I have just visited a firm that rents equipment to hospitals. It wants a self-driving delivery robot for operating suites. Staff load it, choose a theatre on its screen, and it drives there alone and later returns to its charger. The firm would take 120 a year.

The units move from hospital to hospital and nobody on the ward owns them. They get kicked, leaned on, bumped by beds and wiped with disinfectant all day.

What they need:
- 100 kg a trip: one crate of 400 × 300 mm, 200 mm high, up to 55 kg, and three instrument sets of up to 450 × 450 × 70 mm and 15 kg each. Staff want to see the sets and take them from either side without opening anything.
- At least 1 m/s, and 8 hours on a charge.
- Ramps of 8% and lift sills of 10 mm, fully loaded. Going down such a ramp at full speed, it must stop within 2 m of noticing a person.
- Doors are 750 mm clear, and they want 75 mm free on each side. It must turn round within a 1.2 m circle and stand no higher than 1.2 m. Empty, it may weigh 100 kg.
- An emergency stop to IEC 60947-5-1. One person must be able to push a stopped or flat robot out of the way.
- It must use the docks they own. These have two sprung pads, 84 and 131 mm above the floor, for contacts of 76 × 14 mm. The pads stand 25 mm out from the dock's face and give 29.2 V at 12 A. The infrared beacon is at 108 mm.
- One fitter with hand tools must reach sensors, screen and battery on the ward, without tipping the robot or removing whatever carries the load.

We build service robots in small batches. We have no moulds for anything larger than a hand, and our deburring drum takes only small pieces.

# The design

**What a loaded trip asks of the base**

My mass budget is 80 kg. Adding up the groups comes nearer 90 kg, so I size with 90 kg empty and 190 kg laden until one is weighed. An 8% ramp then pulls back with 190 × 9.81 × 0.08 = 149 N. The other hard cases are a 10 mm sill, the crate set down at the very tail, and people pushing on the top.

**Tower in front, open rack behind**

A closed cabinet would protect the load, but it hides the sets and its doors get bent in rental use. I put screen, sensors and computer in a half-round tower at the nose, with an open rack behind it.

The drive axle lies midway, with the nose 495 mm ahead and the tail 488 mm behind. With the axle as near the tail as its wheels allow, the nose would sweep a circle of about 1.7 m. Here the tail corners reach furthest: √(160² + 370²) + 118 = 521 mm, so the circle is 1,042 mm.

The rack is two hoops of 20 × 3 mm steel tube. Two trays and a basket, all 503 mm square, rest on welded runners and lift out to either side. The tightest tier has 97 mm of clear height. The crate goes on the deck from the rear, through an opening 246 mm high, and then between fence rails 412 mm apart.

**Six wheels on a floor that bends**

Two driven wheels amidships need casters at both ends. On a rigid chassis at the foot of an 8% ramp, the front casters rise 22 mm and the driven wheels hang 13 mm in the air. Sprung wheels would touch, but their force doesn't grow with the load. To stop the laden robot within 2 m down the ramp, on a friction of 0.4, the tyres must press with about (149 + 190 × 0.41) / 0.4 = 570 N. Springs that strong would carry two thirds of the empty robot and leave little weight on the casters that steady it.

So each driven wheel shares a rocker with a rear caster, and the chassis rests on the two rocker pivots and the front casters. The ramp foot turns the rockers 2.5°; they have 3.9° one way and 4.2° the other, ended by rubber buffers. The tyres carry about a third of the weight: 290 N empty, 660 N laden.

Each rocker is milled from 6061 and turns in two flanged bushes on a 25 mm stainless pin. Laden, with the deck's load at the rear hoop, a pivot carries about 750 N, 24 mm out from its post. At the pin's 20 mm seat that is 18,000 / 785 = 23 MPa.

**Keeping the nose down**

The pivots lie 220 mm behind the axle. The empty chassis without its rockers, about 710 N with its centre some 0.22 m ahead of them, holds the nose with 158 N m. The deck's rated 550 N at the rear hoop asks 550 × 0.19 = 104 N m. With the pivots under the middle of the rack, the hold would fall to about 103 N m and the load would ask 147 N m, and the nose would lift.

**Ramps and sills**

A geared motor behind each wheel would take the room in front of the battery, where the wheel cables run. I buy 170 mm hub motors, rated at 10 N m with a 12 N m spring brake each. The ramp needs 149 × 0.085 / 2 = 6.3 N m a wheel. Grip gives 0.4 × 660 = 264 N, and 135 rpm gives 1.2 m/s.

A sill is harder. Laden, the rear casters carry about 730 N, and lifting them 10 mm takes 7.3 J. At 0.3 m/s the robot holds 8.6 J, so it needs a run-up. The front casters hang under folded stools of 5 mm steel, the rear ones under arms of 20 mm S355 plate. In 15 mm arms of S235 I estimate 200 MPa at 0.6 m/s, against a yield of 235 MPa. That is too little margin for a daily blow, and at full speed the blow doubles, to about 400 MPa. The thicker arms make it 400 × (15 / 20)² = 225 MPa against 345. Known sills are still taken at 0.3 to 0.6 m/s. These are estimates, so a sill hit at 1.2 m/s has to be tested.

**Stopping for people**

A safety scanner looks out through a slit 297 mm up and sees some 210° ahead. Down the ramp, grip less slope leaves 264 − 149 = 115 N, or 0.61 m/s². From 1.2 m/s that takes 1.19 m, and 0.22 s of reaction adds 0.26 m. Empty, (0.4 × 290 − 71) / 90 = 0.50 m/s² makes it 1.7 m in all. The scanner's field is therefore 1.8 m at speed.

A soft edge with 15 mm of stroke guards the nose and another the tail, for creeping at 0.1 m/s. The front one leads the charging contacts by 13 mm, which the dock's 25 mm pads clear. Stop button, edges, scanner and a watchdog act on two separate relay channels, without software.

**Skins that get kicked**

Large moulds are ruled out, and folded sheet can't make the domed head. The covers are 3 mm ABS, vacuum-formed over one plug each and routed. They need polyurethane paint against disinfectant, which isn't in the model yet. Metal rails and bows stand just behind the side skirts and the tail and take the kicks.

Sixteen identical screw blocks are bonded inside the covers. At 1,920 a year they earn a small mould. Most other small plastic fittings are printed.

**Plates, posts and tower frame**

Two 6 mm aluminium plates, laser-cut and then drilled and tapped, stand 191 mm apart on eight turned posts and the two pivot posts. On the deck stands a welded frame of 25 × 2 mm steel tube, which carries electronics, head and screen. A hand on the screen presses on a folded stand, and not on the cap. Sheet pieces that hands touch are too large for the drum, so their edges are chamfered 0.3 mm before coating.

**Power and cables**

A 25.6 V, 50 Ah iron phosphate pack suits the dock's 29.2 V. It lies low behind the axle and balances the tower. At 120 W it lasts 1,280 / 120 = 10.7 h. A small reserve battery lifts the brakes for pushing when the main pack is flat.

Wheel cables have slack loops for the rockers. Battery power and data climb the tower in separate lanes, and the head unplugs, except for four wires in the stop button's terminals.

**Building it and opening it**

The base is built up on a stand that leaves the underside free: rockers, casters, driver and battery, then the deck. Tower frame, electronics, lower covers and rack follow. Head and body shell go on last, so they come off first. Four screws from behind free the shell, which opens scanner and depth camera; eight more free the head. The battery comes up through a lid in the deck and out over the rear rail, with the rack in place.

**Check against the brief**

- Payload of 100 kg, crate and sets: sizes met. Strength for 550 N on the deck and 150 N in each tier isn't shown; lid, runners and welds have to be worked out.
- Speed: met, 1.2 m/s against 1 m/s.
- Eight hours: not settled; 10.7 h is for a new pack, one aged to 80% gives 8.5 h, and 120 W is an estimate. A shift's draw has to be measured.
- 8% ramp: met by calculation, 264 N of grip against 149 N.
- 10 mm sill: to be tested; it needs a run-up.
- Stop within 2 m down the ramp: about 1.5 m laden and 1.7 m empty by calculation, to be tested.
- Door: met; about 530 mm over the side pads leaves 110 mm a side against 75.
- Turning circle: met, 1,042 of 1,200 mm. Height: met, 1,065 of 1,200 mm.
- Mass: 80 to 90 kg expected before ballast, to be weighed.
- Kicks, beds and disinfectant: unproven; covers, rails and bows need impact tests, and paint, visor, windows and printed parts a soak test.
- Emergency stop: one button at the head, without proof yet of IEC 60947-5-1; its order must ask for direct opening and a certificate. Missed at the tail, from where it is a long reach: the rear hoop needs a second button in both relay channels. Its guard and a sealed cable down through the deck have to be worked out.
- Pushing by hand: open; the release works only with the stop pressed or the robot dead, and must be held. The push has to be measured, also on the ramp, which adds 149 N laden.
- Dock: contacts match; docking to be tested. A robot that is switched off does not charge.
- Service: met for scanner, cameras, screen, battery, nose sonars (in the shell) and tail sonars (four outside screws). Missed for the docking receiver, the flank sonars and the nose's safety edge: the edge, and the skirts before the others, are screwed from below, 34 mm over the floor. Edge and skirts must be screwed on from outside, like the tail cover. Brackets on the base plate for their screws, and a rim on the edge that clears the dock's pads, have to be worked out.

Weak spots remain. The scanner sees nothing behind the tower, and the flanks have only sonars. A turn can squeeze someone there, and it goes on while the robot brakes. So the controller slows the robot to 0.1 m/s before every turn, and holds nose and tail to 0.1 m/s sideways, the speed that a stroke of 15 mm can stop. That is 0.1 / 0.495 = 0.2 rad/s, and a quarter turn takes 8 s. When faster, the robot only corrects its course, at 0.01 m/s sideways: down the ramp it brakes for up to 1.2 / 0.50 = 2.4 s, in which nose and tail swing about 0.01 × 2.4 / 2 = 12 mm. That has to be tested. The edges themselves are missing: the flanks need some like the tail's, and their supports behind the skirts and cables past the rockers have to be worked out. At 18 mm each, a door still leaves 97 mm a side. Pushed backward at the top of a hoop, the empty robot lifts its nose at 158 / 0.916 = 172 N, until the buffers catch it. That is the price of the rockers. People can lean harder than that, so the need to be leaned on is missed, and sideways it takes less to tip it right over: wheels and casters bear it on average 167 mm from the middle, so 883 × 0.167 / 1.016 = 145 N at the same height will do. Low ballast up to the 100 kg allowed brings only 161 N, so wheels and casters must also stand wider, within the 22 mm a side that doors still spare, and the push that then tips it, backward or sideways, must be tested. Both together bring at most 981 × 0.189 / 1.016 = 182 N. Rockers, plates and covers have to be laid out anew for it, and the ballast sized last, from what the other changes leave of the 100 kg. Even 182 N is less than a person can lean, so rack and head must also come lower, and the buyer must say what push they have to bear; that answer isn't in yet.

The model that follows doesn't yet have the covers' paint, the second stop button, the outside screws for edge and skirts, the flank edges, the wider stance and its ballast, or the lower rack and head. No robot should go to a hospital before all of them are made and every open test above is passed.

design.py (build123d, millimetres) builds the pieces and their assembly, and ends with product, the parts list, where each made piece names the folder of its shop programs. Its other words: bodies: what moves as one, the first standing still; joins: how the copies of a body hold; joints: a tree, each at 0 in the pose drawn; stops: copies that meet at the end of a range; rolls: how it runs on the floor; order: each copy with the way it comes from, and how far; show: about six seconds of the product at work; along: threaded on before the wire is fixed; carries: the load of its use; yearly: how many are made in a year; spec: the ratings, loads, sizes and flows of such a product; drives: what moves each axis; tools: tool points with their payload; harnesses: wires and cables with their ends, holds and runs, cut to length. Part 1 of 4:

FILE: design.py
"""Hospital delivery robot: a half-round sensor tower and an open rack on a two-wheel base with two rockers and four casters."""
import functools
import math

from build123d import *


# ---------------------------------------------------------------- outside
R = 260  # half the width, and the radius of the nose
NOSE_Y, BACK_Y, TAIL_Y = -220, -160, 470  # axis of the nose, back of the tower, tail; the drive axle is y = 0
TAIL_R = 100
CORNER_X, CORNER_Y = R - TAIL_R, TAIL_Y - TAIL_R
WALL, DRAFT, BOND, SEAM = 3, 3, 0.1, 1  # formed covers: wall, draft, glue line, gap between covers
EDGE_BOND, ROUGH_BOND = 0.15, 0.2  # glue lines between trimmed edges, and on the free side of a formed sheet
INNER = R - WALL
SKIRT_Z0, SKIRT_Z1, BODY_Z0, DECK_TOP, BODY_Z1, HEAD_Z0, HEAD_Z1 = 25, 186, 194, 240, 916, 922, 1024
ROLL_Z, ROLL_IN, ROLL_R = 35, 6, 12  # the skirts roll in at the bottom
RIM_Z, CROWN_Z, RIM_R = 1030, 1065, 5
DOME_R = (R**2 + (CROWN_Z - RIM_Z) ** 2) / (2 * (CROWN_Z - RIM_Z))
BACK_R, DECK_R, DECK_LAP = 15, 12, 0.5
VISOR_W, VISOR_H, VISOR_Z = 272, 66, 966
EYE_X, EYE_D, EYE_W, EYE_GAP = 106, 43, 7, (-72, -16)  # the ring is open between these angles
HEAD_CAMERA_Z, DOCK_CAMERA_Z, CAMERA_D = 1013, 214, 12
CRESCENT_X, CRESCENT_Z = 230, 897
SLOT_W, SLOT_H, SLOT_Z = 108, 19, 511
SLIT_W, SLIT_H, SLIT_Z = 434, 35, 297
FLUTES, FLUTE_R, FLUTE_DEPTH = ((9, 810), (12, 688)), 6, 1  # half angle and height of the two flutes across the chest
CHEST_X, CHEST_ZS, CHEST_LINE = 49, (815, 875), (2, 0.5)  # the panel over the upper flute, and width and depth of the line round it
ARCH_W, ARCH_Z = 170, 41  # the side skirts lift over the drive wheels
ARM_ANGLE, ARM_RISE, ARM_WALL, ARM_RIM = 69, 4, 2, 4
ARM_LOW, ARM_HIGH = (2, 478, 70), (30, 800, 40)  # across, height and radius of the two ends of a side pad
LAMP_ANGLE, LAMP_Z, LAMP_H, LAMP_TOP, LAMP_BOTTOM = 59, 161, 28, 150, 126
BAR_W, BAR_H = 104, 8
BAR_SEAT = 6  # the light bar lies on a ledge, so far from the lamp board
CONTACT_W, CONTACT_H, CONTACT_DEPTH, CONTACT_PROUD, CONTACT_ZS = 76, 14, 14, 2, (131, 84)
IR_Z, IR_PITCH, IR_D = 108, 32, 9
NOSE_SCREW_ANGLE, NOSE_SCREW_Z = 18.5, 80
BUMPER_ANGLE, BUMPER_Z = 66, 55
BUMPER_LEAD = 15  # the safety edge leads the contacts by 13: 3 to switch, 5 to react and 3 to brake from the creep speed of 0.1 m/s
TAIL_RAIL, TAIL_EDGE_ZS, TAIL_EDGE_ARC = 3, (40, 68, 84), 70  # the like edge on the tail: its rail, foot, top and top of the rail
SONAR_D, SONAR_LENGTH = 18, 22
SONAR_HOLE, CAMERA_HOLE = SONAR_D + 0.5, CAMERA_D + 0.2
NOSE_SONAR_ANGLE, NOSE_SONAR_Z, SONAR_Z, SIDE_SONAR_YS = 47, 217, 148, (-195, 290)
TAIL_SONAR_X = 115
SCREEN_Y, SCREEN_W, SCREEN_H, SCREEN_SINK, SCREEN_LIP = -135, 196, 106, 12, 7  # from the nose axis
SCREEN_TILT = math.degrees(math.asin(-SCREEN_Y / DOME_R))
SCREEN_T, SCREEN_GASKET, SCREEN_SCREWS = 14, (4, 2.7), (100, 50)  # its foam gasket free and squeezed
BUTTON_X, BUTTON_Y, WELL_D, WELL_Z = 202, 12, 48, 1034
RESET_X, RESET_Z = -70, 982  # in the tower back
STOP_HOLE, KEY_W, KEY_OVER, BUTTON_HOLE = 22.3, 3.2, 24.1, 19.2  # IEC 60947-5-1 D22 with its keyway, and a 19 mm panel button
KEY_X = KEY_OVER - STOP_HOLE / 2 - KEY_W / 2
GASKET_FREE, STOP_GASKET, BUTTON_GASKET = 2, 1.4, 1.75  # free, and squeezed under the stop button and the push buttons
FIELD_W, FIELD_H, FIELD_Z, FIELD_DEPTH = 370, 640, 630, 10  # stiffening field of the tower back
VENT_W, VENT_H, VENT_PITCH, VENT_ZS = 70, 6, (90, 16), (390, 770)
SWITCH_Z, SWITCH_WINDOW = 145, (70, 50)
BLOCK_R, BLOCK_W, BLOCK_H = 225, 20, 48  # screw circle and size of the bonded blocks
INSERT_D, NOSE_INSERT_D, INSERT_L, PILOT_D = 5.6, 6.4, 8, 2.3  # holes for M4 and M5 heat-set inserts and for tapping screws
EYE_BOARD, EYE_BOARD_Y, EYE_SCREW = 60, -208, 25
LAMP_BOARD_W, LAMP_BOARD_H, LAMP_BOARD_Y, LAMP_SCREW_X = 128, 24, -238, 59
PCB = 1.6

# ---------------------------------------------------------------- chassis
PLATE, BASE_Z, DECK_Z = 6, 40, DECK_TOP - WALL  # thickness and top faces of the two plates
BASE_Z0, DECK_Z0 = BASE_Z - PLATE, DECK_Z - PLATE
BASE_INSET, DECK_INSET = 10, 20
CLEAR = {3: 3.4, 4: 4.5, 5: 5.5, 6: 6.6}  # ISO 273, medium
WIDE_M6 = 7.5  # in what is bent or welded
SINK_D, STANDOFF_D, STANDOFF_H, CLINCH_D = 13.5, 4.2, 10, 5.4
POST_D, POST_THREAD, POST_DRILL, LEAD_IN = 20, 17, 22, 0.5
POST_SPOTS = [(34, -318), (204, -130), (190, 112), (64, 405)]
WHEEL_D, WHEEL_W, TRACK = 170, 55, 410
AXLE_Z, AXLE_D, AXLE_FLATS, AXLE_END_X = WHEEL_D / 2, 20, 16, 112
FRONT_CASTER, REAR_CASTER, CASTER_SKEW = (130, -298), (168, 370), 58
CASTER_D, CASTER_TRAIL, CASTER_H, CASTER_WELL, CASTER_BOLTS = 100, 25, 125, 168, (56, 42)
STOOL_T, STOOL_W, STOOL_TOP_W, STOOL_L, STOOL_SCREWS = 5, 60, 110, 240, (218, 36)
# Each wheel carrier is a rocker, with a drive wheel at one end and a rear caster at the other. The chassis rests on the two pivots
# and the front casters, so all six wheels stay on the floor. The pivots lie well behind the middle of the rack, so that no rated load
# lifts the nose, and the driven pair bears a third of the weight, empty or laden.
PIVOT_Y, PIVOT_Z, SWING = 220, 100, (-3.9, 4.2)  # the drive wheel falls 15 and rises 16
CARRIER_X, CARRIER_W, CARRIER_YS, CLAMP_GAP = 140, 44, (-28, 282), 0.5
CARRIER_Z = AXLE_Z - AXLE_FLATS / 2 + CLAMP_GAP
CARRIER_H = CASTER_H - CARRIER_Z
CAP_T, CAP_L, CAP_SCREWS = 10, 56, (26, 38)  # screws at 4.5 N m
CASTER_ARM_T, CASTER_ARM_Y, CASTER_ARM_SCREWS = 20, 230, (24, 80)
BUSH_D, BUSH_OVER, BUSH_L, BUSH_FLANGE, END_PLAY = 28, 0.06, 15, (35, 1.5), 0.4
PIN_D, PIN_PLAY, PIN_SEAT, SEAT_PLAY, PIN_HEAD, PIN_WASHER = 25, 0.06, 20, 0.03, (36, 4), (28, 3)
JOURNAL_L = CARRIER_W + 2 * BUSH_FLANGE[1] + END_PLAY
PIVOT_POST, PIVOT_SCREW_Y, DOWEL_Y, DOWEL_D, DOWEL_L = (25, 70), 26, 13, 6, 16
PIVOT_POST_X = CARRIER_X + (JOURNAL_L + PIVOT_POST[0]) / 2
BUFFER_D, BUFFER_H, BUFFER_Y, BUFFER_SHIM, BUFFER_STUD = 25, 30, 268, 3, 10  # behind the pivot: it ends the rise of the drive wheel
DROOP_H, DROOP_Y = 25, 49  # the buffer that ends its fall, and catches the chassis while the tail is still 8 over the floor
BATTERY_L, BATTERY_W, BATTERY_H, BATTERY_Y, BATTERY_PLAY = 300, 180, 145, 180, 1
LID_Y, LID_WAY, LID_LAP, LID_GASKET = 135, (194, 506), 18, (1, 0.85)  # battery, fuses and their plugs come out upward; gasket free and squeezed
LID_TOP = DECK_TOP + LID_GASKET[1]
FUSE_CASE, FUSE_Y, FUSE_SCREW_X = (46, 22, 22), 374, 29
RESERVE_CASE, RESERVE_AT, RESERVE_SCREW_X = (62, 32, 56), (152, -124), 37
RESISTOR_CASE, RESISTOR_AT, RESISTOR_SCREWS = (27, 65, 24), (-152, -128), (37, 35)
SHEET, BEND_R, STOUT_SHEET = 2, 2, 3  # light brackets and trays, and those that a hand or foot loads
EDGE_BREAK = 0.3  # chamfer on the cut edges that a hand meets, of sheet pieces too large to tumble; it is cut but not drawn
STRAP_W, STRAP_L, STRAP_SCREWS, FOAM, FOAM_X = 70, 356, (338, 44), 4, 115
BATTERY_TOP = BASE_Z + SHEET + BATTERY_H
DRIVER_L, DRIVER_W, DRIVER_H, DRIVER_FOOT, DRIVER_Y, DRIVER_SCREWS = 150, 96, 31, 6, -178, (140, 60)
BRIDGE_Y, BRIDGE_W, BRIDGE_SPAN, BRIDGE_L, BRIDGE_H, BRIDGE_SCREWS = -135, 120, 196, 244, 70, (230, 70)
POWER_BOARD, POWER_HOLES = (180, 110), [(x, y) for x in (-84, 0, 84) for y in (-49, 49)]
POWER_Z = BASE_Z + BRIDGE_H - SHEET + STANDOFF_H
SWITCH_Y, SWITCH_BRACKET, SWITCH_SCREWS = TAIL_Y - 20, (100, 38, 138), [(30, 424), (-30, 424)]
BUMPER_LIP, BUMPER_SCREW_R, BUMPER_SCREW_ANGLES = 232, 240, (-62, -30, 30, 62)
CARRIER_BACK, CARRIER_FOOT, CARRIER_HEEL, IR_SCREW_X = 243, (52, -209), 27, 16  # contact carrier, from the nose axis
SLEEVE_D, SLEEVE_L = 8, 6  # brass between each charging contact and its ring lug
SKIRT_BLOCK_ANGLE, SIDE_BLOCK_YS = 76, (-185, 110, 225)
SKIRT_RAIL, SKIRT_RAIL_X, SKIRT_RAIL_YS, SKIRT_RAIL_SCREW = (120, 39, 48, 12), R - 6, (-150, 35, 180), (40, -31)
LOWER_BOW, UPPER_BOW = (INNER - SEAM, TAIL_Y - WALL, 45), (SKIRT_RAIL_X, TAIL_Y - R + SKIRT_RAIL_X, 55)  # half width, rear face and height
BOW_Y, BOW_RISE = 246, 9  # their front ends, and the gap to the plate
BOW_TAB, BOW_TOE, BOW_SCREWS = 24, 8, ((228, 261), (66, 436))  # width of a tab, and its length beyond the screw
TAIL_SCREW_X, TAIL_SCREW_ANGLE, TAIL_SCREW_Z, TAIL_HOLE = 110, 40, 76, 6
TAIL_PLUG_X, TAIL_PLUG_Z, TAIL_PLUG, TAIL_PLUG_HOLE = 66, 60, (10, 12), 12

# ---------------------------------------------------------------- tower
TUBE, TUBE_WALL, TUBE_R, FRAME_X = 25, 2, 3, 150
FRAME_YS = (-325, BACK_Y - FIELD_DEPTH - WALL - TUBE / 2)
FRAME_Y, FRAME_TOP = sum(FRAME_YS) / 2, 860
FOOT_T, FOOT_W, FOOT_L, FOOT_SCREWS = 5, 64, 180, (44, 80)
TOP_RAIL_Z, MID_RAIL_Z, LOW_RAIL_Z = FRAME_TOP - TUBE / 2, 478, 335
RAIL_TOP_X, RAIL_BACK_X, UPRIGHT_NUT = 60, 115, 216  # rivet nuts, from the middle of a cross rail and of an upright
RIVET_NUT_D, RIVET_NUT_L = 6, 11
UPRIGHT_L = FRAME_TOP - DECK_Z - FOOT_T
UPRIGHT_Z = FRAME_TOP - UPRIGHT_L / 2
HATCH_W, HATCH_H, HATCH_Z, HATCH_WAY = 280, 538, (LOW_RAIL_Z + TOP_RAIL_Z) / 2, (256, 484)
# The tower's covers lie under shoulder screws, which come tight on their shoulders; rubber washers hold the plastic and let it grow.
SHOULDER_D, SHOULDER_L, SHOULDER_HEAD, SHOULDER_THREAD, SOFT_WASHER = 7, 4, (14, 3), 10, 1.2
BACK_HOLE, SHOULDER_HOLE = 9, 8  # in plastic and in sheet metal
HEAD_PLATE, HEAD_PLATE_Z = 3, FRAME_TOP + 3
TOP_BLOCK_ANGLES, LEG_ANGLES, LEG_L = (-70, -25, 25, 70), (-84, -48, 48, 84), 70
LEG_STUD, LEG_THREAD, LEG_DRILL = 20, 14, 17
# The body shell hangs in four open slots of the head plate. Four screws from behind, beside the rack, free it to slide off forward.
SHELL_LUG, SHELL_LUG_X, SHELL_LUG_ZS = (11, 18), 237, (335, 752)
STAND, STAND_Y, STAND_SCREWS = (80, 106, 76), -352, [(96, -349), (96, -379)]  # screen stand: inside of a leg, end of its foot, width
STOP_BRACKET, STOP_SCREWS = (166, 228, 50), [(190, NOSE_Y + BUTTON_Y + y) for y in (-15, 15)]  # web, end of the top flange, width
CAP_LUG, CAP_LUG_X, CAP_LUG_Z = (24, 16), 140, 994
LEDGE_ANGLE, LEDGE_ARC, LEDGE_LAP = 46, 82, 15
LIDAR_Y, LIDAR_D, LIDAR_BASE, LIDAR_H, LIDAR_SCREWS = -425, 80, 39, 76, (96, 36)
LINER_Y, LINER_WALL, LINER_FEET, LINER_SCREW_Y = -136, 2.5, (72, 194), -122  # from the nose axis
DEPTH_Y, DEPTH_Z, DEPTH_TILT, DEPTH_SCREW_X = -448, 521, 15, 22.5  # it looks down, and sees the floor and any drop from 540 ahead
PANEL_W, PANEL_Z0, PANEL_Z1, PANEL_Y = 260, 285, 858, FRAME_YS[0] + TUBE / 2
PANEL_FACE = PANEL_Y + SHEET
RAIL_SLEEVE_L, RAIL_SLEEVE_HOLE = 25, 8.5  # the upper panel bolts clamp only the rear wall of their tube, through a sleeve
COMPUTER, COMPUTER_Z, COMPUTER_SCREWS = (170, 120, 50), 750, (186, 80)
CONVERTER, CONVERTER_Z, CONVERTER_SCREW_X = (74, 60, 32), 600, 45
CONTROL_BOARD, CONTROL_Z, CONTROL_HOLES = (130, 114), 435, [(x, y) for x in (-60, 60) for y in (-52, 52)]
SPEAKER_Y, SPEAKER_SCREW_X, AERIAL_X, AERIAL_Y, AERIAL_HOLE = -420, 42, 112, -250, 6.5
DECK_WAY, HEAD_WAY = (0, -250, 200, 90, 20), (0, -257, 150, 92, 15)  # cable openings: x, y, width, depth, corner radius

# ---------------------------------------------------------------- rack
HOOP_X, HOOP_YS, HOOP_Z, HOOP_D, HOOP_WALL, HOOP_R = 222, (-125, 410), 1016, 20, 3, 50
RACK_Y, RACK_SPAN = sum(HOOP_YS) / 2, HOOP_YS[1] - HOOP_YS[0]
RACK_FOOT_T, RACK_FOOT_W, RACK_FOOT_R, SPACER_D = 10, 70, 14, 12
RACK_FOOT_HOLES = [(0, 44), (44, 0), (44, 44)]  # from the leg
RAIL_D, RAIL_ZS, BAR_D, BARS = 6, (282, 490), 4, 4
END_RAIL = (8, 25, 2)  # round-edged flat bar, over which the deck is loaded; it bears a foot
TRAY_W, TRAY_H, BASKET_H = RACK_SPAN - HOOP_D - 2 * SHEET - 8, 56, 103  # square, so that they go in any way round
RUNNER_L, RUNNER_W, RUNNER_H, RUNNER_TAB, RUNNER_TAB_Y = TRAY_W + 8, 28, 22, 14, 8
TRAY_ZS, BASKET_Z = (533, 676), 777


# ---------------------------------------------------------------- sketch helpers
UP = (Align.CENTER, Align.CENTER, Align.MIN)
DOWN = (Align.CENTER, Align.CENTER, Align.MAX)
SIDES, HANDS = (1, -1), ("left", "right")  # +x is the robot's left
ABOVE, BELOW, FRONT, REAR, LEFT, RIGHT = [0, 0, 1], [0, 0, -1], [0, -1, 0], [0, 1, 0], [1, 0, 0], [-1, 0, 0]
FLIP, TO_FRONT, TO_REAR = Rot(180, 0, 0), Rot(90, 0, 0), Rot(0, 0, 180) * Rot(90, 0, 0)  # z down, z forward, z backward


def shifted(points, by):
    """A broken line moved to its left."""
    ways = [(Vector(b) - Vector(a)).normalized() for a, b in zip(points, points[1:])]
    lefts = [Vector(-w.Y, w.X) for w in ways]
    mitres = [lefts[0], *((a + b) / (1 + a.dot(b)) for a, b in zip(lefts, lefts[1:])), lefts[-1]]
    return [(p[0] + by * m.X, p[1] + by * m.Y) for p, m in zip(points, mitres)]


def turns_left(points):
    return [(Vector(b) - Vector(a)).cross(Vector(c) - Vector(b)).Z > 0 for a, b, c in zip(points, points[1:], points[2:])]


def folded(points, thickness, radius):
    """Section of a sheet that lies to the left of a broken line, with this inner radius at each corner."""
    inside, left = shifted(points, thickness), turns_left(points)
    with BuildSketch(mode=Mode.PRIVATE) as section:
        with BuildLine():
            FilletPolyline(*points, radius=[radius + thickness * turn for turn in left])
            FilletPolyline(*inside, radius=[radius + thickness * (not turn) for turn in left])
            Line(points[0], inside[0])
            Line(points[-1], inside[-1])
        make_face()
    return section.sketch


def slot(width, height, z):
    with BuildSketch(mode=Mode.PRIVATE) as outline:
        with Locations((0, z)):
            SlotOverall(width, height)
    return outline.sketch


def keyed_hole():
    with BuildSketch(mode=Mode.PRIVATE) as outline:
        Circle(STOP_HOLE / 2)
        with Locations((KEY_X / 2, 0)):
            SlotCenterToCenter(KEY_X, KEY_W)
    return outline.sketch


def hoop_of(outer, inner, z0, z1, half_angle=90):
    """Part of a ring about the nose axis, centred on the front."""
    with BuildPart(mode=Mode.PRIVATE) as ring:
        with BuildSketch(Plane.XZ.rotated((0, 0, -90 - half_angle))):
            Polygon((inner, z0), (outer, z0), (outer, z1), (inner, z1), align=None)
        revolve(axis=Axis.Z, revolution_arc=2 * half_angle)
    return ring.part


def round_nose(radius, angle):
    """Plan position at an angle from the front."""
    return radius * math.sin(math.radians(angle)), NOSE_Y - radius * math.cos(math.radians(angle))


def facing(angle, z, radius=R):
    """A place on the nose, about its axis, with z pointing outward."""
    return Rot(0, 0, angle) * Pos(0, -radius, z) * Rot(90, 0, 0)


def both(points):
    return [(side * x, *rest) for x, *rest in points for side in SIDES]


def grid(pitch, x=0, y=0):
    """The four corners of a screw pattern."""
    return [(x + a * pitch[0] / 2, y + b * pitch[1] / 2) for a in SIDES for b in SIDES]


def spread(places, points):
    """A screw pattern at each of several places, in plan."""
    return [tuple((place * Pos(x, y)).position)[:2] for place in places for x, y in points]


def turned(points):
    """A solid of revolution about z from its (radius, z) outline."""
    with BuildPart(mode=Mode.PRIVATE) as piece:
        with BuildSketch(Plane.XZ):
            Polygon(*points, align=None)
        revolve(axis=Axis.Z)
    return piece.part


def sleeve(outer, inner, z0, z1):
    return turned([(inner / 2, z0), (outer / 2, z0), (outer / 2, z1), (inner / 2, z1)])


# ---------------------------------------------------------------- screw patterns that two pieces share
POSTS = both(POST_SPOTS)
PIVOT_SCREWS, DOWELS = [grid((2 * PIVOT_POST_X, 2 * y), 0, PIVOT_Y) for y in (PIVOT_SCREW_Y, DOWEL_Y)]
BUFFERS, DROOP_BUFFERS = [both([(CARRIER_X, y)]) for y in (BUFFER_Y, DROOP_Y)]
CASTERS = [Pos(side * x, y) * Rot(0, 0, side * skew) for (x, y), skew in ((FRONT_CASTER, CASTER_SKEW), (REAR_CASTER, 0)) for side in SIDES]
STOOL_HOLES = spread(CASTERS[:2], grid(STOOL_SCREWS))
ARM_HOLES, ARM_BOLTS = grid(CASTER_ARM_SCREWS, 0, CASTER_ARM_Y), grid(CASTER_BOLTS, REAR_CASTER[0] - CARRIER_X, REAR_CASTER[1])
PACK, RESERVE = Pos(0, BATTERY_Y, BASE_Z) * Rot(0, 0, 90), Pos(*RESERVE_AT, BASE_Z) * Rot(0, 0, 90)
STRAP_HOLES, RESERVE_HOLES = spread([PACK], grid(STRAP_SCREWS)), spread([RESERVE], both([(RESERVE_SCREW_X, 0)]))
LID_HOLES = both([(LID_WAY[0] / 2 + LID_LAP / 2, LID_Y + y) for y in (-230, 0, 230)])
BUMPER_HOLES = [round_nose(BUMPER_SCREW_R, angle) for angle in BUMPER_SCREW_ANGLES]
CARRIER_HOLES = both([(CARRIER_FOOT[0], NOSE_Y + CARRIER_FOOT[1])])
SKIRT_HOLES = [*both([round_nose(BLOCK_R, SKIRT_BLOCK_ANGLE)]), *[(side * BLOCK_R, y) for side in SIDES for y in SIDE_BLOCK_YS]]
BOW_HOLES, STAND_HOLES = both(BOW_SCREWS), both(STAND_SCREWS)
RESISTOR_HOLES, LIDAR_HOLES = grid(RESISTOR_SCREWS, *RESISTOR_AT), grid(LIDAR_SCREWS, 0, LIDAR_Y)
NOSE, TAIL = Pos(0, NOSE_Y), Pos(0, CORNER_Y)
TAIL_SCREWS = [Pos(side * x, 0) * facing(180 - side * angle, TAIL_SCREW_Z, TAIL_R) for x, angle in ((TAIL_SCREW_X, 0), (CORNER_X, TAIL_SCREW_ANGLE))
               for side in SIDES]
TAIL_SOCKET = Pos(TAIL_PLUG_X, TAIL_R, TAIL_PLUG_Z) * TO_REAR
FRAME_HOLES = [p for side in SIDES for p in grid(FOOT_SCREWS, side * FRAME_X, FRAME_Y)]
LINER_HOLES = both([(x, NOSE_Y + LINER_SCREW_Y) for x in LINER_FEET])
HANGERS = [round_nose(BLOCK_R, angle) for angle in TOP_BLOCK_ANGLES]
HEAD_PLATE_HOLES = both([(RAIL_TOP_X, y) for y in FRAME_YS])
PANEL_SCREWS, PANEL_BOLTS = [both([(RAIL_BACK_X, z)]) for z in (MID_RAIL_Z, TOP_RAIL_Z)]  # the upper pair goes in from the front
PANEL_NUTS = [*grid(COMPUTER_SCREWS, 0, COMPUTER_Z), *both([(CONVERTER_SCREW_X, CONVERTER_Z)])]
HATCH_SCREWS = both([(RAIL_BACK_X, z) for z in (LOW_RAIL_Z, TOP_RAIL_Z)])
BACK_SCREWS = both([(FRAME_X, UPRIGHT_Z + way * UPRIGHT_NUT) for way in SIDES])
CROWN_SCREWS, LUG_SCREWS = both([(CAP_LUG_X, CAP_LUG_Z)]), both([(SHELL_LUG_X, z) for z in SHELL_LUG_ZS])
RACK_FEET = [Pos(x, y) * Rot(0, 0, turn) for (x, y), turn in zip(both([(HOOP_X, y) for y in HOOP_YS]), (90, 0, 180, 270))]
RACK_SCREWS = spread(RACK_FEET, RACK_FOOT_HOLES)
SKIRT_RAILS = [Pos(side * SKIRT_RAIL_X, y) * Rot(0, 0, -side * 90) for side in SIDES for y in SKIRT_RAIL_YS]
SKIRT_RAIL_HOLES = spread(SKIRT_RAILS, both([SKIRT_RAIL_SCREW]))
FUSE_HOLES = both([(FUSE_SCREW_X, FUSE_Y)])


# ---------------------------------------------------------------- tower covers, built about the nose axis
def crescent_outline():
    with BuildSketch(mode=Mode.PRIVATE) as outline:
        with BuildLine():
            ThreePointArc((-CRESCENT_X, BODY_Z1), (0, CRESCENT_Z), (CRESCENT_X, BODY_Z1))
            Polyline((CRESCENT_X, BODY_Z1), (CRESCENT_X, BODY_Z1 + 12), (-CRESCENT_X, BODY_Z1 + 12), (-CRESCENT_X, BODY_Z1))
        make_face()
    return outline.sketch


def flute(half_angle, z):
    """The room of a ball that is run across the chest."""
    ends = [facing(side * half_angle, z, R + FLUTE_R - FLUTE_DEPTH) for side in SIDES]
    with BuildPart(mode=Mode.PRIVATE) as groove:
        with BuildSketch(Plane(ends[1] * Rot(0, 90, 0))):
            Circle(FLUTE_R)
        revolve(axis=Axis.Z, revolution_arc=2 * half_angle)
        with Locations(*[end * Rot(0, side * 90, 0) for end, side in zip(ends, SIDES)]):
            Sphere(FLUTE_R, arc_size1=0, align=UP)
    return groove.part


CHEST_PATH = [(side * CHEST_X, z) for side in SIDES for z in CHEST_ZS[::side]]


def chest_line():
    width, depth = CHEST_LINE
    with BuildPart(mode=Mode.PRIVATE) as groove:
        with BuildSketch(Plane.XZ):
            for a, b in zip(CHEST_PATH, CHEST_PATH[1:]):
                SlotCenterPoint((Vector(a) + Vector(b)) / 2, a, width)
        extrude(amount=R + 2)
        add(hoop_of(R + 1, R - depth, BODY_Z0, BODY_Z1), mode=Mode.INTERSECT)
    return groove.part


def make_body_shell():
    with BuildPart() as shell:
        add(hoop_of(R, INNER, BODY_Z0, BODY_Z1))
        for opening in (crescent_outline(), slot(SLOT_W, SLOT_H, SLOT_Z), slot(SLIT_W, SLIT_H, SLIT_Z)):
            extrude(Plane.XZ * opening, R + 1, dir=(0, -1, 0), mode=Mode.SUBTRACT)
        with Locations(facing(0, DOCK_CAMERA_Z)):
            Hole(CAMERA_HOLE / 2, 10)
        with Locations(*[facing(side * NOSE_SONAR_ANGLE, NOSE_SONAR_Z) for side in SIDES]):
            Hole(SONAR_HOLE / 2, 10)
        add([chest_line(), *[flute(*row) for row in FLUTES]], mode=Mode.SUBTRACT)
    return shell.part


def pad_outline(side, inset=0):
    """A drop: two round ends and their tangents."""
    (x0, z0, r0), (x1, z1, r1) = [(side * x, z, r - inset) for x, z, r in (ARM_LOW, ARM_HIGH)]
    lean = math.atan2(z1 - z0, x1 - x0)
    spread = math.acos((r0 - r1) / math.hypot(x1 - x0, z1 - z0))
    low = [(x0 + r0 * math.cos(lean + a), z0 + r0 * math.sin(lean + a)) for a in (spread, math.pi, -spread)]
    high = [(x1 + r1 * math.cos(lean + a), z1 + r1 * math.sin(lean + a)) for a in (-spread, 0, spread)]
    with BuildSketch(mode=Mode.PRIVATE) as outline:
        with BuildLine():
            ThreePointArc(*low)
            Line(low[2], high[0])
            ThreePointArc(*high)
            Line(high[2], low[0])
        make_face()
    return outline.sketch


def pad_boss(side, wall=0):
    """The raised middle of a side pad, or the room under it."""
    with BuildPart(mode=Mode.PRIVATE) as boss:
        extrude(Plane.XZ.offset(R - 12) * pad_outline(side, ARM_RIM - 2 + wall / math.cos(math.radians(30))), 24, taper=30)
        add(hoop_of(R + BOND + ARM_WALL + ARM_RISE - wall, R / 2, 0, HEAD_Z0), mode=Mode.INTERSECT)
    return boss.part


def side_pad(side):
    with BuildPart() as pad:
        add(hoop_of(R + BOND + ARM_WALL, R / 2, 0, HEAD_Z0))
        extrude(Plane.XZ * pad_outline(side), R + 20, dir=(0, -1, 0), mode=Mode.INTERSECT)
        add(pad_boss(side))
        add(hoop_of(R + BOND, R / 4, 0, HEAD_Z0), mode=Mode.SUBTRACT)
        add(pad_boss(side, ARM_WALL), mode=Mode.SUBTRACT)
    return pad.part


def make_left_side_pad():
    return side_pad(1)


def make_right_side_pad():
    return side_pad(-1)


NECK_LINE = [(INNER - ROUGH_BOND, CRESCENT_Z - 27), (INNER - ROUGH_BOND, CRESCENT_Z - 4), (INNER - 14, CRESCENT_Z + 11), (INNER - 14, HEAD_Z0 - 1.5)]
NECK_WALL, NECK_R = 2, 4


def make_neck_liner():
    with BuildPart() as liner:
        revolve(Plane.XZ.rotated((0, 0, 180)) * folded(NECK_LINE, NECK_WALL, NECK_R), Axis.Z, 180)
    return liner.part


WINDOW_ANGLE, WINDOW_H, WINDOW_T = 15, 40, 2


def make_depth_window():
    with BuildPart() as window:
        add(hoop_of(INNER - BOND, INNER - BOND - WINDOW_T, SLOT_Z - WINDOW_H / 2, SLOT_Z + WINDOW_H / 2, WINDOW_ANGLE))
    return window.part


def make_head_band():
    with BuildPart() as band:
        add(hoop_of(R, INNER, HEAD_Z0, HEAD_Z1 - EDGE_BOND))
        extrude(Plane.XZ * slot(VISOR_W + SEAM, VISOR_H + SEAM, VISOR_Z), R + 1, mode=Mode.SUBTRACT)
        with Locations(facing(0, HEAD_CAMERA_Z)):
            Hole(CAMERA_HOLE / 2, 10)
    return band.part


def eye_outline(side, play=0):
    start, end = EYE_GAP[1], EYE_GAP[0] + 360
    with BuildSketch(mode=Mode.PRIVATE) as outline:
        with BuildLine(mode=Mode.PRIVATE) as middle:
            CenterArc((side * EYE_X, VISOR_Z), EYE_D / 2, start if side < 0 else 180 - end, end - start)
        SlotArc(middle.edge(), EYE_W - play)
    return outline.sketch


def make_visor():
    with BuildPart() as visor:
        add(hoop_of(R, INNER, HEAD_Z0, HEAD_Z1))
        extrude(Plane.XZ * slot(VISOR_W, VISOR_H, VISOR_Z), R + 1, mode=Mode.INTERSECT)
        for side in SIDES:
            extrude(Plane.XZ * eye_outline(side), R + 1, dir=(0, -1, 0), mode=Mode.SUBTRACT)
    return visor.part


def eye_ring(side):
    """Opal light guide: a collar behind the visor, and the open ring that stands through it."""
    back = Plane.XZ.offset(-EYE_BOARD_Y + 6)
    with BuildPart() as ring:
        with BuildSketch(back):
            with Locations((side * EYE_X, VISOR_Z)):
                Circle(EYE_D / 2 + 5)
                Circle(EYE_D / 2 - 5, mode=Mode.SUBTRACT)
        extrude(amount=60)
        add(hoop_of(INNER - BOND, R / 2, HEAD_Z0, HEAD_Z1), mode=Mode.INTERSECT)
        extrude(back * eye_outline(side, 0.6), 60, dir=(0, -1, 0))
        add(hoop_of(R, R / 2, HEAD_Z0, HEAD_Z1), mode=Mode.INTERSECT)
    return ring.part


def make_left_eye_ring():
    return eye_ring(1)


def make_right_eye_ring():
    return eye_ring(-1)


EYE_HOLES = [(EYE_SCREW, EYE_SCREW), (-EYE_SCREW, -EYE_SCREW)]


def make_visor_frame():
    back = Plane.XZ.offset(-EYE_BOARD_Y)
    eyes = both([(EYE_X, VISOR_Z)])
    with BuildPart() as frame:
        add(hoop_of(R, INNER - WALL, VISOR_Z - 40, VISOR_Z + 40, 36))
        with BuildSketch(back):
            with Locations(*eyes):
                RectangleRounded(EYE_BOARD, EYE_BOARD, 5)
        extrude(amount=60)
        add(hoop_of(INNER - BOND, R / 2, HEAD_Z0, HEAD_Z1), mode=Mode.INTERSECT)
        with BuildSketch(back):
            with Locations(*eyes):
                Circle(EYE_D / 2 + 6)
            with Locations((0, VISOR_Z)):
                RectangleRounded(130, 32, 8)
        extrude(amount=60, mode=Mode.SUBTRACT)
        with BuildSketch(back):
            with Locations(*eyes), Locations(*EYE_HOLES):
                Circle(PILOT_D / 2)
        extrude(amount=10, mode=Mode.SUBTRACT)
    return frame.part


SCREEN_PLACE = Pos(0, 0, CROWN_Z - DOME_R) * Rot(SCREEN_TILT, 0, 0) * Pos(0, 0, DOME_R - SCREEN_SINK)
SCREEN = NOSE * SCREEN_PLACE * Pos(0, 0, -WALL - SCREEN_GASKET[1])
SCREEN_BACK = SCREEN * Pos(0, 0, -SCREEN_T)
BUTTON_PLACE = Pos(0, BUTTON_Y, CROWN_Z - DOME_R) * Rot(0, -math.degrees(math.asin(BUTTON_X / DOME_R)), 0) * Pos(0, 0, DOME_R)


def blended(sunk, smooth, floor_radius, rim_radius):
    """Rounds floor and rim of the recesses that were sunk into a smooth body."""
    deep = {vertex for vertex in sunk.vertices() if smooth.shell().distance_to(vertex) > 0.5}
    recess = [face for face in sunk.faces() if deep & set(face.vertices())]
    edges = [edge for face in recess for edge in face.edges()]
    rims, floors = [e for e in edges if edges.count(e) == 1], [e.center() for e in edges if deep >= set(e.vertices())]
    with BuildPart(mode=Mode.PRIVATE) as body:
        add(sunk.fillet(rim_radius, rims))
        fillet([e for e in body.edges() if any((e.center() - c).length < 0.01 for c in floors)], floor_radius)
    return body.part


@functools.cache
def cap_body(wall=0, below=0):
    """The dome with its screen recess and stop button well, or the room inside it."""
    half = R - wall + below * math.tan(math.radians(DRAFT))
    depth = BACK_Y - NOSE_Y - R + half
    with BuildPart(mode=Mode.PRIVATE) as dome:
        with BuildSketch(Plane.XZ) as arch:
            with Locations((0, CROWN_Z - DOME_R)):
                Circle(DOME_R - wall)
            with Locations((0, HEAD_Z0)):
                Rectangle(R + 40, 200, align=Align.MIN, mode=Mode.INTERSECT)
        revolve(axis=Axis((0, 0, 0), (0, 0, -1)), revolution_arc=180)
        with BuildSketch(Plane.XZ):
            add(arch.sketch_local)
            mirror(about=Plane.YZ)
        extrude(amount=-100)
    with BuildPart(mode=Mode.PRIVATE) as cap:
        with BuildSketch(Plane.XY.offset(HEAD_Z1 - below)):
            with BuildLine():
                ThreePointArc((-half, 0), (0, -half), (half, 0))
                FilletPolyline((half, 0), (half, depth), (-half, depth), (-half, 0), radius=BACK_R - R + half)
            make_face()
        extrude(amount=CROWN_Z - HEAD_Z1 + below + 5, taper=DRAFT)
        add(dome.part, mode=Mode.INTERSECT)
        roof = [face for face in cap.faces() if face.normal_at().Z > 0.9]
        fillet([edge for face in roof for edge in face.edges() if sum(edge in other.edges() for other in roof) == 1 and edge.length > 1],
               RIM_R - wall)
        smooth = cap.part
        with BuildSketch(Plane(SCREEN_PLACE).offset(-wall)):
            grow = wall * math.tan(math.radians(30))
            RectangleRounded(SCREEN_W + 2 * (SCREEN_LIP + grow), SCREEN_H + 2 * (SCREEN_LIP + grow), 8 + grow)
        extrude(amount=20, taper=-30, mode=Mode.SUBTRACT)
        with Locations((BUTTON_X, BUTTON_Y, WELL_Z - wall)):
            Cone(WELL_D / 2 + grow, WELL_D / 2 + grow + 30 * math.tan(math.radians(30)), 30, align=UP, mode=Mode.SUBTRACT)
    return blended(cap.part, smooth, 1.5 + wall, 4 - wall)


def screen_outline():
    """The screen's window, seen from above."""
    with BuildSketch(mode=Mode.PRIVATE) as outline:
        with Locations((0, SCREEN_PLACE.position.Y)):
            RectangleRounded(SCREEN_W, SCREEN_H, 6)
    return outline.sketch


def make_top_cap():
    with BuildPart() as cap:
        add(cap_body())
        add(cap_body(WALL, 10), mode=Mode.SUBTRACT)
        extrude(screen_outline(), CROWN_Z, mode=Mode.SUBTRACT)
        extrude(Pos(BUTTON_X, BUTTON_Y) * keyed_hole(), CROWN_Z, mode=Mode.SUBTRACT)
        with Locations(BUTTON_PLACE):
            Hole(BUTTON_HOLE / 2, 6)
    return cap.part


def back_body(wall=0, beyond=0):
    """The tower back with its sunk field, or the room inside it."""
    depth, lean = BACK_Y - NOSE_Y, math.tan(math.radians(DRAFT))
    with BuildPart(mode=Mode.PRIVATE) as back:
        with BuildSketch(Plane.XY.offset(BODY_Z0 - beyond)) as plan:
            Polygon(*shifted([(R + beyond * lean, -beyond), (R - depth * lean, depth), (-R + depth * lean, depth), (-R - beyond * lean, -beyond)],
                             wall), align=None)
            fillet(plan.vertices().group_by(Axis.Y)[-1], BACK_R - wall)
        extrude(amount=HEAD_Z1 - BODY_Z0 - SEAM / 2 + 2 * beyond)
        smooth = back.part
        with BuildSketch(Plane((0, depth - FIELD_DEPTH - wall, FIELD_Z), (1, 0, 0), (0, 1, 0))):
            grow = wall * math.tan(math.radians(22.5))
            RectangleRounded(FIELD_W + 2 * grow, FIELD_H + 2 * grow, 25 + grow)
        extrude(amount=FIELD_DEPTH + 5, taper=-45, mode=Mode.SUBTRACT)
    return blended(back.part, smooth, 5 + wall, 8 - wall)


def hatch_way_outline():
    with BuildSketch(mode=Mode.PRIVATE) as outline:
        with Locations((0, HATCH_Z)):
            RectangleRounded(*HATCH_WAY, 12)
    return outline.sketch


def make_hatch():  # lifts out between tower and rack
    with BuildPart() as hatch:
        with BuildSketch():
            with Locations((0, HATCH_Z)):
                RectangleRounded(HATCH_W, HATCH_H, 15)
            with Locations(*[(0, z) for z in VENT_ZS]), GridLocations(*VENT_PITCH, 3, 4):
                SlotOverall(VENT_W, VENT_H, mode=Mode.SUBTRACT)
            with Locations(*HATCH_SCREWS):
                Circle(SHOULDER_HOLE / 2, mode=Mode.SUBTRACT)
        extrude(amount=SHEET)
    return hatch.part


def deck_notch_outline():
    with BuildSketch(mode=Mode.PRIVATE) as outline:
        with Locations((0, DECK_TOP + SEAM)):
            RectangleRounded(2 * (R - 17), DECK_TOP - BODY_Z0 + 12, 6, align=(Align.CENTER, Align.MAX))
    return outline.sketch


def make_tower_back():
    with BuildPart() as back:
        add(back_body())
        add(back_body(WALL, 20), mode=Mode.SUBTRACT)
        split(bisect_by=Plane.XZ.offset(-SEAM / 2), keep=Keep.BOTTOM)
        with BuildSketch(Plane.XZ):
            add(hatch_way_outline())
            add(deck_notch_outline())
            with Locations(*BACK_SCREWS, *HATCH_SCREWS, *CROWN_SCREWS, *LUG_SCREWS):
                Circle(BACK_HOLE / 2)
            with Locations((RESET_X, RESET_Z)):
                Circle(BUTTON_HOLE / 2)
        extrude(amount=-100, mode=Mode.SUBTRACT)
    return back.part


# ---------------------------------------------------------------- base covers
def skirt_line(half, top):
    """Outer line of a skirt, run on past its lower trim."""
    return [(half - 2 * ROLL_IN, 2 * SKIRT_Z0 - ROLL_Z), (half, ROLL_Z), (half, top)]


def skirt_section(half, top):
    with BuildSketch(mode=Mode.PRIVATE) as section:
        add(folded(skirt_line(half, top), WALL, ROLL_R))
        split(bisect_by=Plane.XZ.offset(-SKIRT_Z0), keep=Keep.BOTTOM)
    return section.sketch


def lamp_outline(grow=0):
    with BuildSketch(mode=Mode.PRIVATE) as outline:
        with Locations((0, LAMP_Z)):
            Polygon((-LAMP_BOTTOM / 2, -LAMP_H / 2), (LAMP_BOTTOM / 2, -LAMP_H / 2), (LAMP_TOP / 2, LAMP_H / 2), (-LAMP_TOP / 2, LAMP_H / 2),
                    align=None)
        fillet(outline.vertices(), 3.5)
        if grow:
            offset(amount=grow)
    return outline.sketch


BUMPER_END = R * math.sin(math.radians(BUMPER_ANGLE - LAMP_ANGLE)) + 3  # end of the skirt's notch, seen square to a lamp


def bumper_end_outline(side):
    with BuildSketch(mode=Mode.PRIVATE) as outline:
        with Locations((side * (BUMPER_END - 75), BUMPER_Z)):
            RectangleRounded(150, BUMPER_Z - SKIRT_Z0 + 6, 3.5, align=(Align.CENTER, Align.MAX))
    return outline.sketch


def bumper_middle_outline():
    with BuildSketch(mode=Mode.PRIVATE) as outline:
        with Locations((0, BUMPER_Z)):
            RectangleRounded(310, BUMPER_Z - SKIRT_Z0 + 6, 3.5, align=(Align.CENTER, Align.MAX))
    return outline.sketch


def make_front_skirt():
    with BuildPart() as skirt:
        revolve(Plane.XZ.rotated((0, 0, 180)) * skirt_section(R, SKIRT_Z1), Axis.Z, 180)
        with BuildSketch(Plane.XZ):
            add(bumper_middle_outline())
            add([slot(CONTACT_W + 5, CONTACT_H + 5, z) for z in CONTACT_ZS])
            with Locations((0, IR_Z)), GridLocations(IR_PITCH, 0, 3, 1):
                Circle(IR_D / 2)
        extrude(amount=R + 1, mode=Mode.SUBTRACT)
        for side in SIDES:
            with BuildSketch(Plane(facing(side * LAMP_ANGLE, 0, R + 1))):
                add([lamp_outline(), bumper_end_outline(side)])
            extrude(amount=-70, mode=Mode.SUBTRACT)
            with Locations(facing(side * NOSE_SCREW_ANGLE, NOSE_SCREW_Z)):
                Hole(5.5 / 2, 10)
    return skirt.part


HOOK_W, HOOK_Z = 8, 158  # the dark seam turns down at the rear end of a side skirt


def hook_outline():
    with BuildSketch(mode=Mode.PRIVATE) as outline:
        with Locations((CORNER_Y - HOOK_W, HOOK_Z)):
            RectangleRounded(14, BODY_Z0 - HOOK_Z, 4, align=Align.MIN)
    return outline.sketch


def arch_outline():
    half = ARCH_W / 2
    with BuildSketch(mode=Mode.PRIVATE) as outline:
        Polygon((half + 20, SKIRT_Z0 - 10), (half - 30, ARCH_Z), (30 - half, ARCH_Z), (-half - 20, SKIRT_Z0 - 10), align=None)
        fillet(outline.vertices().group_by(Axis.Y)[-1], 40)
    return outline.sketch


def make_left_skirt():
    with BuildPart() as skirt:
        extrude(Plane.XZ.offset(-NOSE_Y - SEAM) * skirt_section(R, SKIRT_Z1), CORNER_Y - NOSE_Y - 2 * SEAM, dir=(0, 1, 0))
        with BuildSketch(Plane.YZ):
            add([hook_outline(), arch_outline()])
            with Locations(*[(y, SONAR_Z) for y in SIDE_SONAR_YS]):
                Circle(SONAR_HOLE / 2)
        extrude(amount=R + 1, mode=Mode.SUBTRACT)
    return skirt.part


def make_right_skirt():
    with BuildPart() as skirt:
        mirror(make_left_skirt(), Plane.YZ)
    return skirt.part


def switch_window_outline():
    with BuildSketch(mode=Mode.PRIVATE) as outline:
        with Locations((0, SWITCH_Z)):
            RectangleRounded(*SWITCH_WINDOW, 8)
    return outline.sketch


def make_tail_cover():
    section = Plane.XZ * skirt_section(TAIL_R, BODY_Z0 - SEAM)
    with BuildPart() as cover:
        revolve(Pos(CORNER_X, 0) * section, Axis((CORNER_X, 0, 0), (0, 0, 1)), 90)
        extrude(Rot(0, 0, 90) * section, CORNER_X, dir=(1, 0, 0))
        mirror(about=Plane.YZ)
        with BuildSketch(Plane.XZ):
            add(switch_window_outline())
            with Locations(*both([(TAIL_SONAR_X, SONAR_Z)])):
                Circle(SONAR_HOLE / 2)
        extrude(amount=-TAIL_R - 1, mode=Mode.SUBTRACT)
        with Locations(*TAIL_SCREWS):
            Hole(TAIL_HOLE / 2, 2 * WALL)
        with Locations(TAIL_SOCKET):
            Hole(TAIL_PLUG_HOLE / 2, 2 * WALL)
    return cover.part


def deck_body(wall=0, below=0):
    grow = DECK_LAP - wall + below * math.tan(math.radians(DRAFT))
    with BuildPart(mode=Mode.PRIVATE) as deck:
        with BuildSketch(Plane.XY.offset(BODY_Z0 - below)):
            with Locations((0, TAIL_Y + grow)):
                RectangleRounded(2 * (R + grow), TAIL_Y - BACK_Y + TAIL_R + 10, TAIL_R + grow, align=(Align.CENTER, Align.MAX))
        extrude(amount=DECK_TOP - wall - BODY_Z0 + below, taper=DRAFT)
        fillet(deck.edges().group_by(Axis.Z)[-1], DECK_R - wall)
    return deck.part


def lid_outline(grow=0):
    """The opening in the deck plate, or a line so far outside it."""
    with BuildSketch(mode=Mode.PRIVATE) as outline:
        with Locations((0, LID_Y)):
            RectangleRounded(LID_WAY[0] + 2 * grow, LID_WAY[1] + 2 * grow, 10 + grow)
    return outline.sketch


def lid_blank():
    with BuildSketch(mode=Mode.PRIVATE) as outline:
        add(lid_outline(LID_LAP))
        with Locations(*LID_HOLES):
            Circle(2.5, mode=Mode.SUBTRACT)
    return outline.sketch


LID_SINK = 9  # ISO 10642 M4


def make_deck_lid():
    with BuildPart() as lid:
        extrude(lid_blank(), STOUT_SHEET)
        with Locations(*[(x, y, STOUT_SHEET) for x, y in LID_HOLES]):
            CounterSinkHole(2.5, LID_SINK / 2, counter_sink_angle=90)
    return lid.part


def make_lid_gasket():
    with BuildPart() as gasket:
        extrude(lid_blank(), LID_GASKET[0])
        extrude(lid_outline(), LID_GASKET[0], mode=Mode.SUBTRACT)
    return gasket.part


def make_deck_cover():
    with BuildPart() as cover:
        add(deck_body())
        add(deck_body(WALL, 10), mode=Mode.SUBTRACT)
        split(bisect_by=Plane.XZ.offset(-BACK_Y - SEAM), keep=Keep.BOTTOM)
        with Locations(*[(x, y, DECK_TOP) for x, y in RACK_SCREWS]):
            Hole(SPACER_D / 2 + 1, 6)
        extrude(lid_outline(LID_LAP + SEAM), DECK_TOP, mode=Mode.SUBTRACT)
    return cover.part


STRIP_T, STRIP_Z0, STRIP_Z1 = 2, 179, BODY_Z0 - SEAM / 2  # dark backing of the seam; it passes under the covers above when a skirt comes off


def make_front_seam_strip():
    with BuildPart() as strip:
        add(hoop_of(INNER - BOND, INNER - BOND - STRIP_T, STRIP_Z0, STRIP_Z1))
    return strip.part


def make_side_seam_strip():
    end = CORNER_Y - SEAM
    with BuildPart() as strip:
        with BuildSketch():
            Polygon((NOSE_Y + SEAM, STRIP_Z0), (end - 22, STRIP_Z0), (end - 22, HOOK_Z - 10), (end, HOOK_Z - 10), (end, STRIP_Z1),
                    (NOSE_Y + SEAM, STRIP_Z1), align=None)
        extrude(amount=STRIP_T)
    return strip.part


def make_corner_lens():
    """Smoked lens with a flange behind the skirt and a well in front of the lamp board."""
    back = Plane.XZ.offset(-LAMP_BOARD_Y)
    with BuildPart() as lens:
        extrude(back * lamp_outline(3.5), 30)
        add(hoop_of(INNER - BOND, R / 2, 0, BODY_Z0), mode=Mode.INTERSECT)
        extrude(back * lamp_outline(-0.4), 30)
        add(hoop_of(R, R / 2, 0, BODY_Z0), mode=Mode.INTERSECT)
        extrude(back.offset(BAR_SEAT) * slot(BAR_W + 0.6, BAR_H + 0.6, LAMP_Z), 30, mode=Mode.SUBTRACT)
        extrude(back * slot(BAR_W - 3, BAR_H - 3, LAMP_Z), 30, mode=Mode.SUBTRACT)
        with BuildSketch(back):
            with Locations((0, LAMP_Z)):
                RectangleRounded(BAR_W + 4, LAMP_BOARD_H - 3, 2)
        extrude(amount=BAR_SEAT - 2, mode=Mode.SUBTRACT)
        with BuildSketch(back):
            with Locations(*both([(LAMP_SCREW_X, LAMP_Z)])):
                Circle(PILOT_D / 2)
        extrude(amount=10, mode=Mode.SUBTRACT)
    return lens.part


def make_light_bar():
    with BuildPart() as bar:
        extrude(Plane.XZ.offset(-LAMP_BOARD_Y + BAR_SEAT) * slot(BAR_W, BAR_H, LAMP_Z), 30)
        add(hoop_of(R, R / 2, 0, BODY_Z0), mode=Mode.INTERSECT)
    return bar.part


CONTACT_BACK, CONTACT_SCREW_X, CONTACT_THREAD, CONTACT_DRILL = R + CONTACT_PROUD - CONTACT_DEPTH, 20, 8.2, 10

def make_charging_contact():
    """Stands on its back; the face follows the nose."""
    with BuildPart() as contact:
        with BuildSketch():
            SlotOverall(CONTACT_W, CONTACT_H)
        extrude(amount=CONTACT_DEPTH + 1)
        with Locations((0, 0, -CONTACT_BACK)):
            Cylinder(R + CONTACT_PROUD, 2 * CONTACT_H, rotation=(90, 0, 0), mode=Mode.INTERSECT)
        with Locations(*both([(CONTACT_SCREW_X, 0)])):
            Cylinder(2, CONTACT_THREAD, align=UP, mode=Mode.SUBTRACT)
            Cylinder(3.3 / 2, CONTACT_DRILL, align=UP, mode=Mode.SUBTRACT)
    return contact.part


# ---------------------------------------------------------------- fittings behind the covers
BLOCK_WALL, BOSS_D, INSERT_SEAT = 2.5, 10, (INSERT_D / 2, INSERT_D / 2 - 0.11, INSERT_L + 3)
BLOCK_LINE = [(7 - BLOCK_R, 0), (7 - BLOCK_R, 16), (8 - INNER, BLOCK_H), (BOND - INNER, BLOCK_H), (BOND - INNER, 17), (-14 - BLOCK_R, 0)]


def make_shell_block():
    """Moulded with its parting in the web; the draft of the glue face follows the curve of the nose."""
    with BuildPart() as block:
        with BuildSketch(Plane.YZ):
            Polygon(*BLOCK_LINE, align=None)
        extrude(amount=BLOCK_W / 2, taper=1.2)
        with BuildSketch(Plane.YZ.offset(BLOCK_WALL / 2)) as pocket:
            Polygon(*BLOCK_LINE, align=None)
            offset(amount=-BLOCK_WALL - 0.2)
            fillet(pocket.vertices(), 1)
        extrude(amount=BLOCK_W / 2, taper=-1.2, mode=Mode.SUBTRACT)
        fillet(block.edges().filter_by_position(Axis.X, BLOCK_WALL / 2 - 0.1, BLOCK_WALL / 2 + 0.1), 0.8)
        mirror(about=Plane.YZ)
        with Locations((0, -BLOCK_R, 0)):
            Cylinder(BOSS_D / 2, INSERT_L + 5.5, align=UP)
            Cone(*INSERT_SEAT, align=UP, mode=Mode.SUBTRACT)
    return block.part


LUG_T = 6


def make_shell_lug():
    """Reaches from the edge of the body shell to the tower back; turned over, it serves the other side."""
    (width, height), back = SHELL_LUG, BACK_Y - NOSE_Y - WALL
    inner, outer = SHELL_LUG_X - width / 2, SHELL_LUG_X + width / 2
    with BuildPart() as lug:
        with BuildSketch():
            Polygon((inner, back), (inner, back - 18), (INNER - 12, 0), (INNER - 8, -50), (R, -50), (R, -2), (INNER - 4, -2), (outer, back - 18),
                    (outer, back), align=None)
            Circle(INNER - BOND, mode=Mode.INTERSECT)
        extrude(amount=height / 2, both=True)
        with Locations(Pos(SHELL_LUG_X, back) * TO_REAR):
            Hole(INSERT_D / 2, SHOULDER_THREAD + 2)
    return lug.part


def under_dome(radius):
    """Height of the glue line inside the top cap."""
    return CROWN_Z - DOME_R + math.sqrt((DOME_R - WALL - BOND) ** 2 - radius**2)


def make_cap_ledge():
    """Laps the seam between head band and top cap from inside, and centres the cap."""
    outer, shoulder, inner, foot = INNER - BOND, INNER - WALL, INNER - WALL - LEDGE_LAP, HEAD_Z1 - LEDGE_LAP
    with BuildPart() as ledge:
        with BuildSketch(Plane.XZ.rotated((0, 0, -90 - LEDGE_ARC / 2))):
            Polygon((outer, foot), (outer, HEAD_Z1), (shoulder, under_dome(shoulder)), (inner, under_dome(inner)), (inner, under_dome(inner) - WALL),
                    (shoulder - 5, HEAD_Z1 + 2), (shoulder, HEAD_Z1 - 4), (shoulder, foot), align=None)
        revolve(axis=Axis.Z, revolution_arc=LEDGE_ARC)
    return ledge.part


def make_cap_lug():
    """Hangs in the back edge of the top cap, and ties it to the tower back; turned round, it serves the other side."""
    half, lean, dome = CAP_LUG[1] / 2, (CROWN_Z - HEAD_Z1) * math.tan(math.radians(DRAFT)), DOME_R - WALL - BOND
    side = [(half, CAP_LUG_Z - 10), (half, HEAD_Z1 - 2), (half - BOND - lean, CROWN_Z)]
    with BuildPart() as lug:
        with BuildSketch(Plane.YZ):
            Polygon(*side, *[(-y, z) for y, z in side[::-1]], align=None)
        extrude(amount=CAP_LUG[0] / 2, both=True)
        with Locations(Pos(-CAP_LUG_X, 0, CROWN_Z - DOME_R) * TO_FRONT):
            add(turned([(0, -half - 1), (dome - 5, -half - 1), (dome, 4 - half), (dome, half - 4), (dome - 5, half + 1), (0, half + 1)]),
                mode=Mode.INTERSECT)
        with Locations(Pos(0, half, CAP_LUG_Z) * TO_REAR):
            Hole(INSERT_D / 2)
    return lug.part


def make_left_slit_liner():
    with BuildPart() as liner:
        with Locations((0.3, LINER_Y + LINER_WALL, SLIT_Z)):
            Box(R, R, SLIT_H + 2 * LINER_WALL, align=(Align.MIN, Align.MAX, Align.CENTER))
        with Locations((0, LINER_Y, SLIT_Z)):
            Box(R, R, SLIT_H, align=(Align.MIN, Align.MAX, Align.CENTER), mode=Mode.SUBTRACT)
        Cylinder(INNER - 0.5, HEAD_Z0, align=UP, mode=Mode.INTERSECT)
        with Locations((0, LIDAR_Y - NOSE_Y, SLIT_Z)):
            Cylinder(LIDAR_D / 2 + 1, SLIT_H, align=DOWN, mode=Mode.SUBTRACT)
        for x in LINER_FEET:
            with BuildSketch(Plane.YZ.offset(x)):
                Polygon((LINER_Y, DECK_Z), (LINER_SCREW_Y + 8, DECK_Z), (LINER_SCREW_Y + 8, DECK_Z + LUG_T), (LINER_Y + 7, DECK_Z + LUG_T),
                        (LINER_Y + LINER_WALL, SLIT_Z), (LINER_Y, SLIT_Z), align=None)
            extrude(amount=BLOCK_W / 2, both=True)
            with Locations((x, LINER_SCREW_Y, DECK_Z + LUG_T)):
                Hole(CLEAR[4] / 2, LUG_T)
    return liner.part


def make_right_slit_liner():
    with BuildPart() as liner:
        mirror(make_left_slit_liner(), Plane.YZ)
    return liner.part


def make_contact_carrier():
    back, (foot_x, foot_y) = Plane.XZ.offset(CARRIER_BACK), CARRIER_FOOT
    z0, z1 = BUMPER_Z + 9, CONTACT_ZS[0] + 16
    with BuildPart() as carrier:
        add(hoop_of(R, INNER - WALL, z0, z1, NOSE_SCREW_ANGLE + 3))
        with BuildSketch(back):
            with Locations((0, IR_Z)):
                RectangleRounded(CONTACT_W + 12, 72, 4)
        extrude(amount=20)
        for side in SIDES:
            with Locations(facing(side * NOSE_SCREW_ANGLE, NOSE_SCREW_Z)):
                Cylinder(7, 17, align=DOWN)
            with BuildSketch(Plane.YZ.offset(side * (foot_x + 10))):
                Polygon((foot_y + CARRIER_HEEL, BASE_Z), (foot_y + CARRIER_HEEL, BASE_Z + LUG_T), (-CARRIER_BACK, z1), (-R, z1), (-R, z0),
                        (-CARRIER_BACK, z0), (foot_y - 11, BASE_Z + LUG_T), (foot_y - 11, BASE_Z), align=None)
            extrude(amount=2.5, both=True)
            with Locations((side * (foot_x + 2), foot_y - 11, BASE_Z)):
                Box(21, CARRIER_HEEL + 11, LUG_T, align=(Align.CENTER, Align.MIN, Align.MIN))
        Cylinder(INNER - BOND, BODY_Z0, align=UP, mode=Mode.INTERSECT)
        for z in CONTACT_ZS:
            extrude(back * slot(CONTACT_W + 4, CONTACT_H + 4, z), 20)
        Cylinder(R, BODY_Z0, align=UP, mode=Mode.INTERSECT)
        for z in CONTACT_ZS:
            extrude(Plane.XZ.offset(CONTACT_BACK) * slot(CONTACT_W + 0.6, CONTACT_H + 0.6, z), 20, mode=Mode.SUBTRACT)
        with BuildSketch(back):
            for side, d in zip(SIDES, (CLEAR[4], SLEEVE_D + 0.6)):
                with Locations(*[(side * CONTACT_SCREW_X, z) for z in CONTACT_ZS]):
                    Circle(d / 2)
            with Locations((0, IR_Z)), GridLocations(IR_PITCH, 0, 3, 1):
                Circle(IR_D / 2)
        extrude(amount=20, mode=Mode.SUBTRACT)
        with BuildSketch(back):
            with Locations(*both([(IR_SCREW_X, IR_Z)])):
                Circle(PILOT_D / 2)
        extrude(amount=10, mode=Mode.SUBTRACT)
        with Locations(*[facing(side * NOSE_SCREW_ANGLE, NOSE_SCREW_Z) for side in SIDES]):
            Hole(NOSE_INSERT_D / 2, WALL + INSERT_L + 3)
        with Locations(*both([(foot_x, foot_y, BASE_Z + LUG_T)])):
            Hole(CLEAR[4] / 2, LUG_T)
    return carrier.part


# ---------------------------------------------------------------- chassis
def plan(inset):
    """The outline of the base, so far inside the skin."""
    half, tail = R - inset, TAIL_Y - inset
    with BuildSketch(mode=Mode.PRIVATE) as outline:
        with BuildLine():
            ThreePointArc((-half, NOSE_Y), (0, NOSE_Y - half), (half, NOSE_Y))
            FilletPolyline((half, NOSE_Y), (half, tail), (-half, tail), (-half, NOSE_Y), radius=TAIL_R - inset)
        make_face()
    return outline.sketch
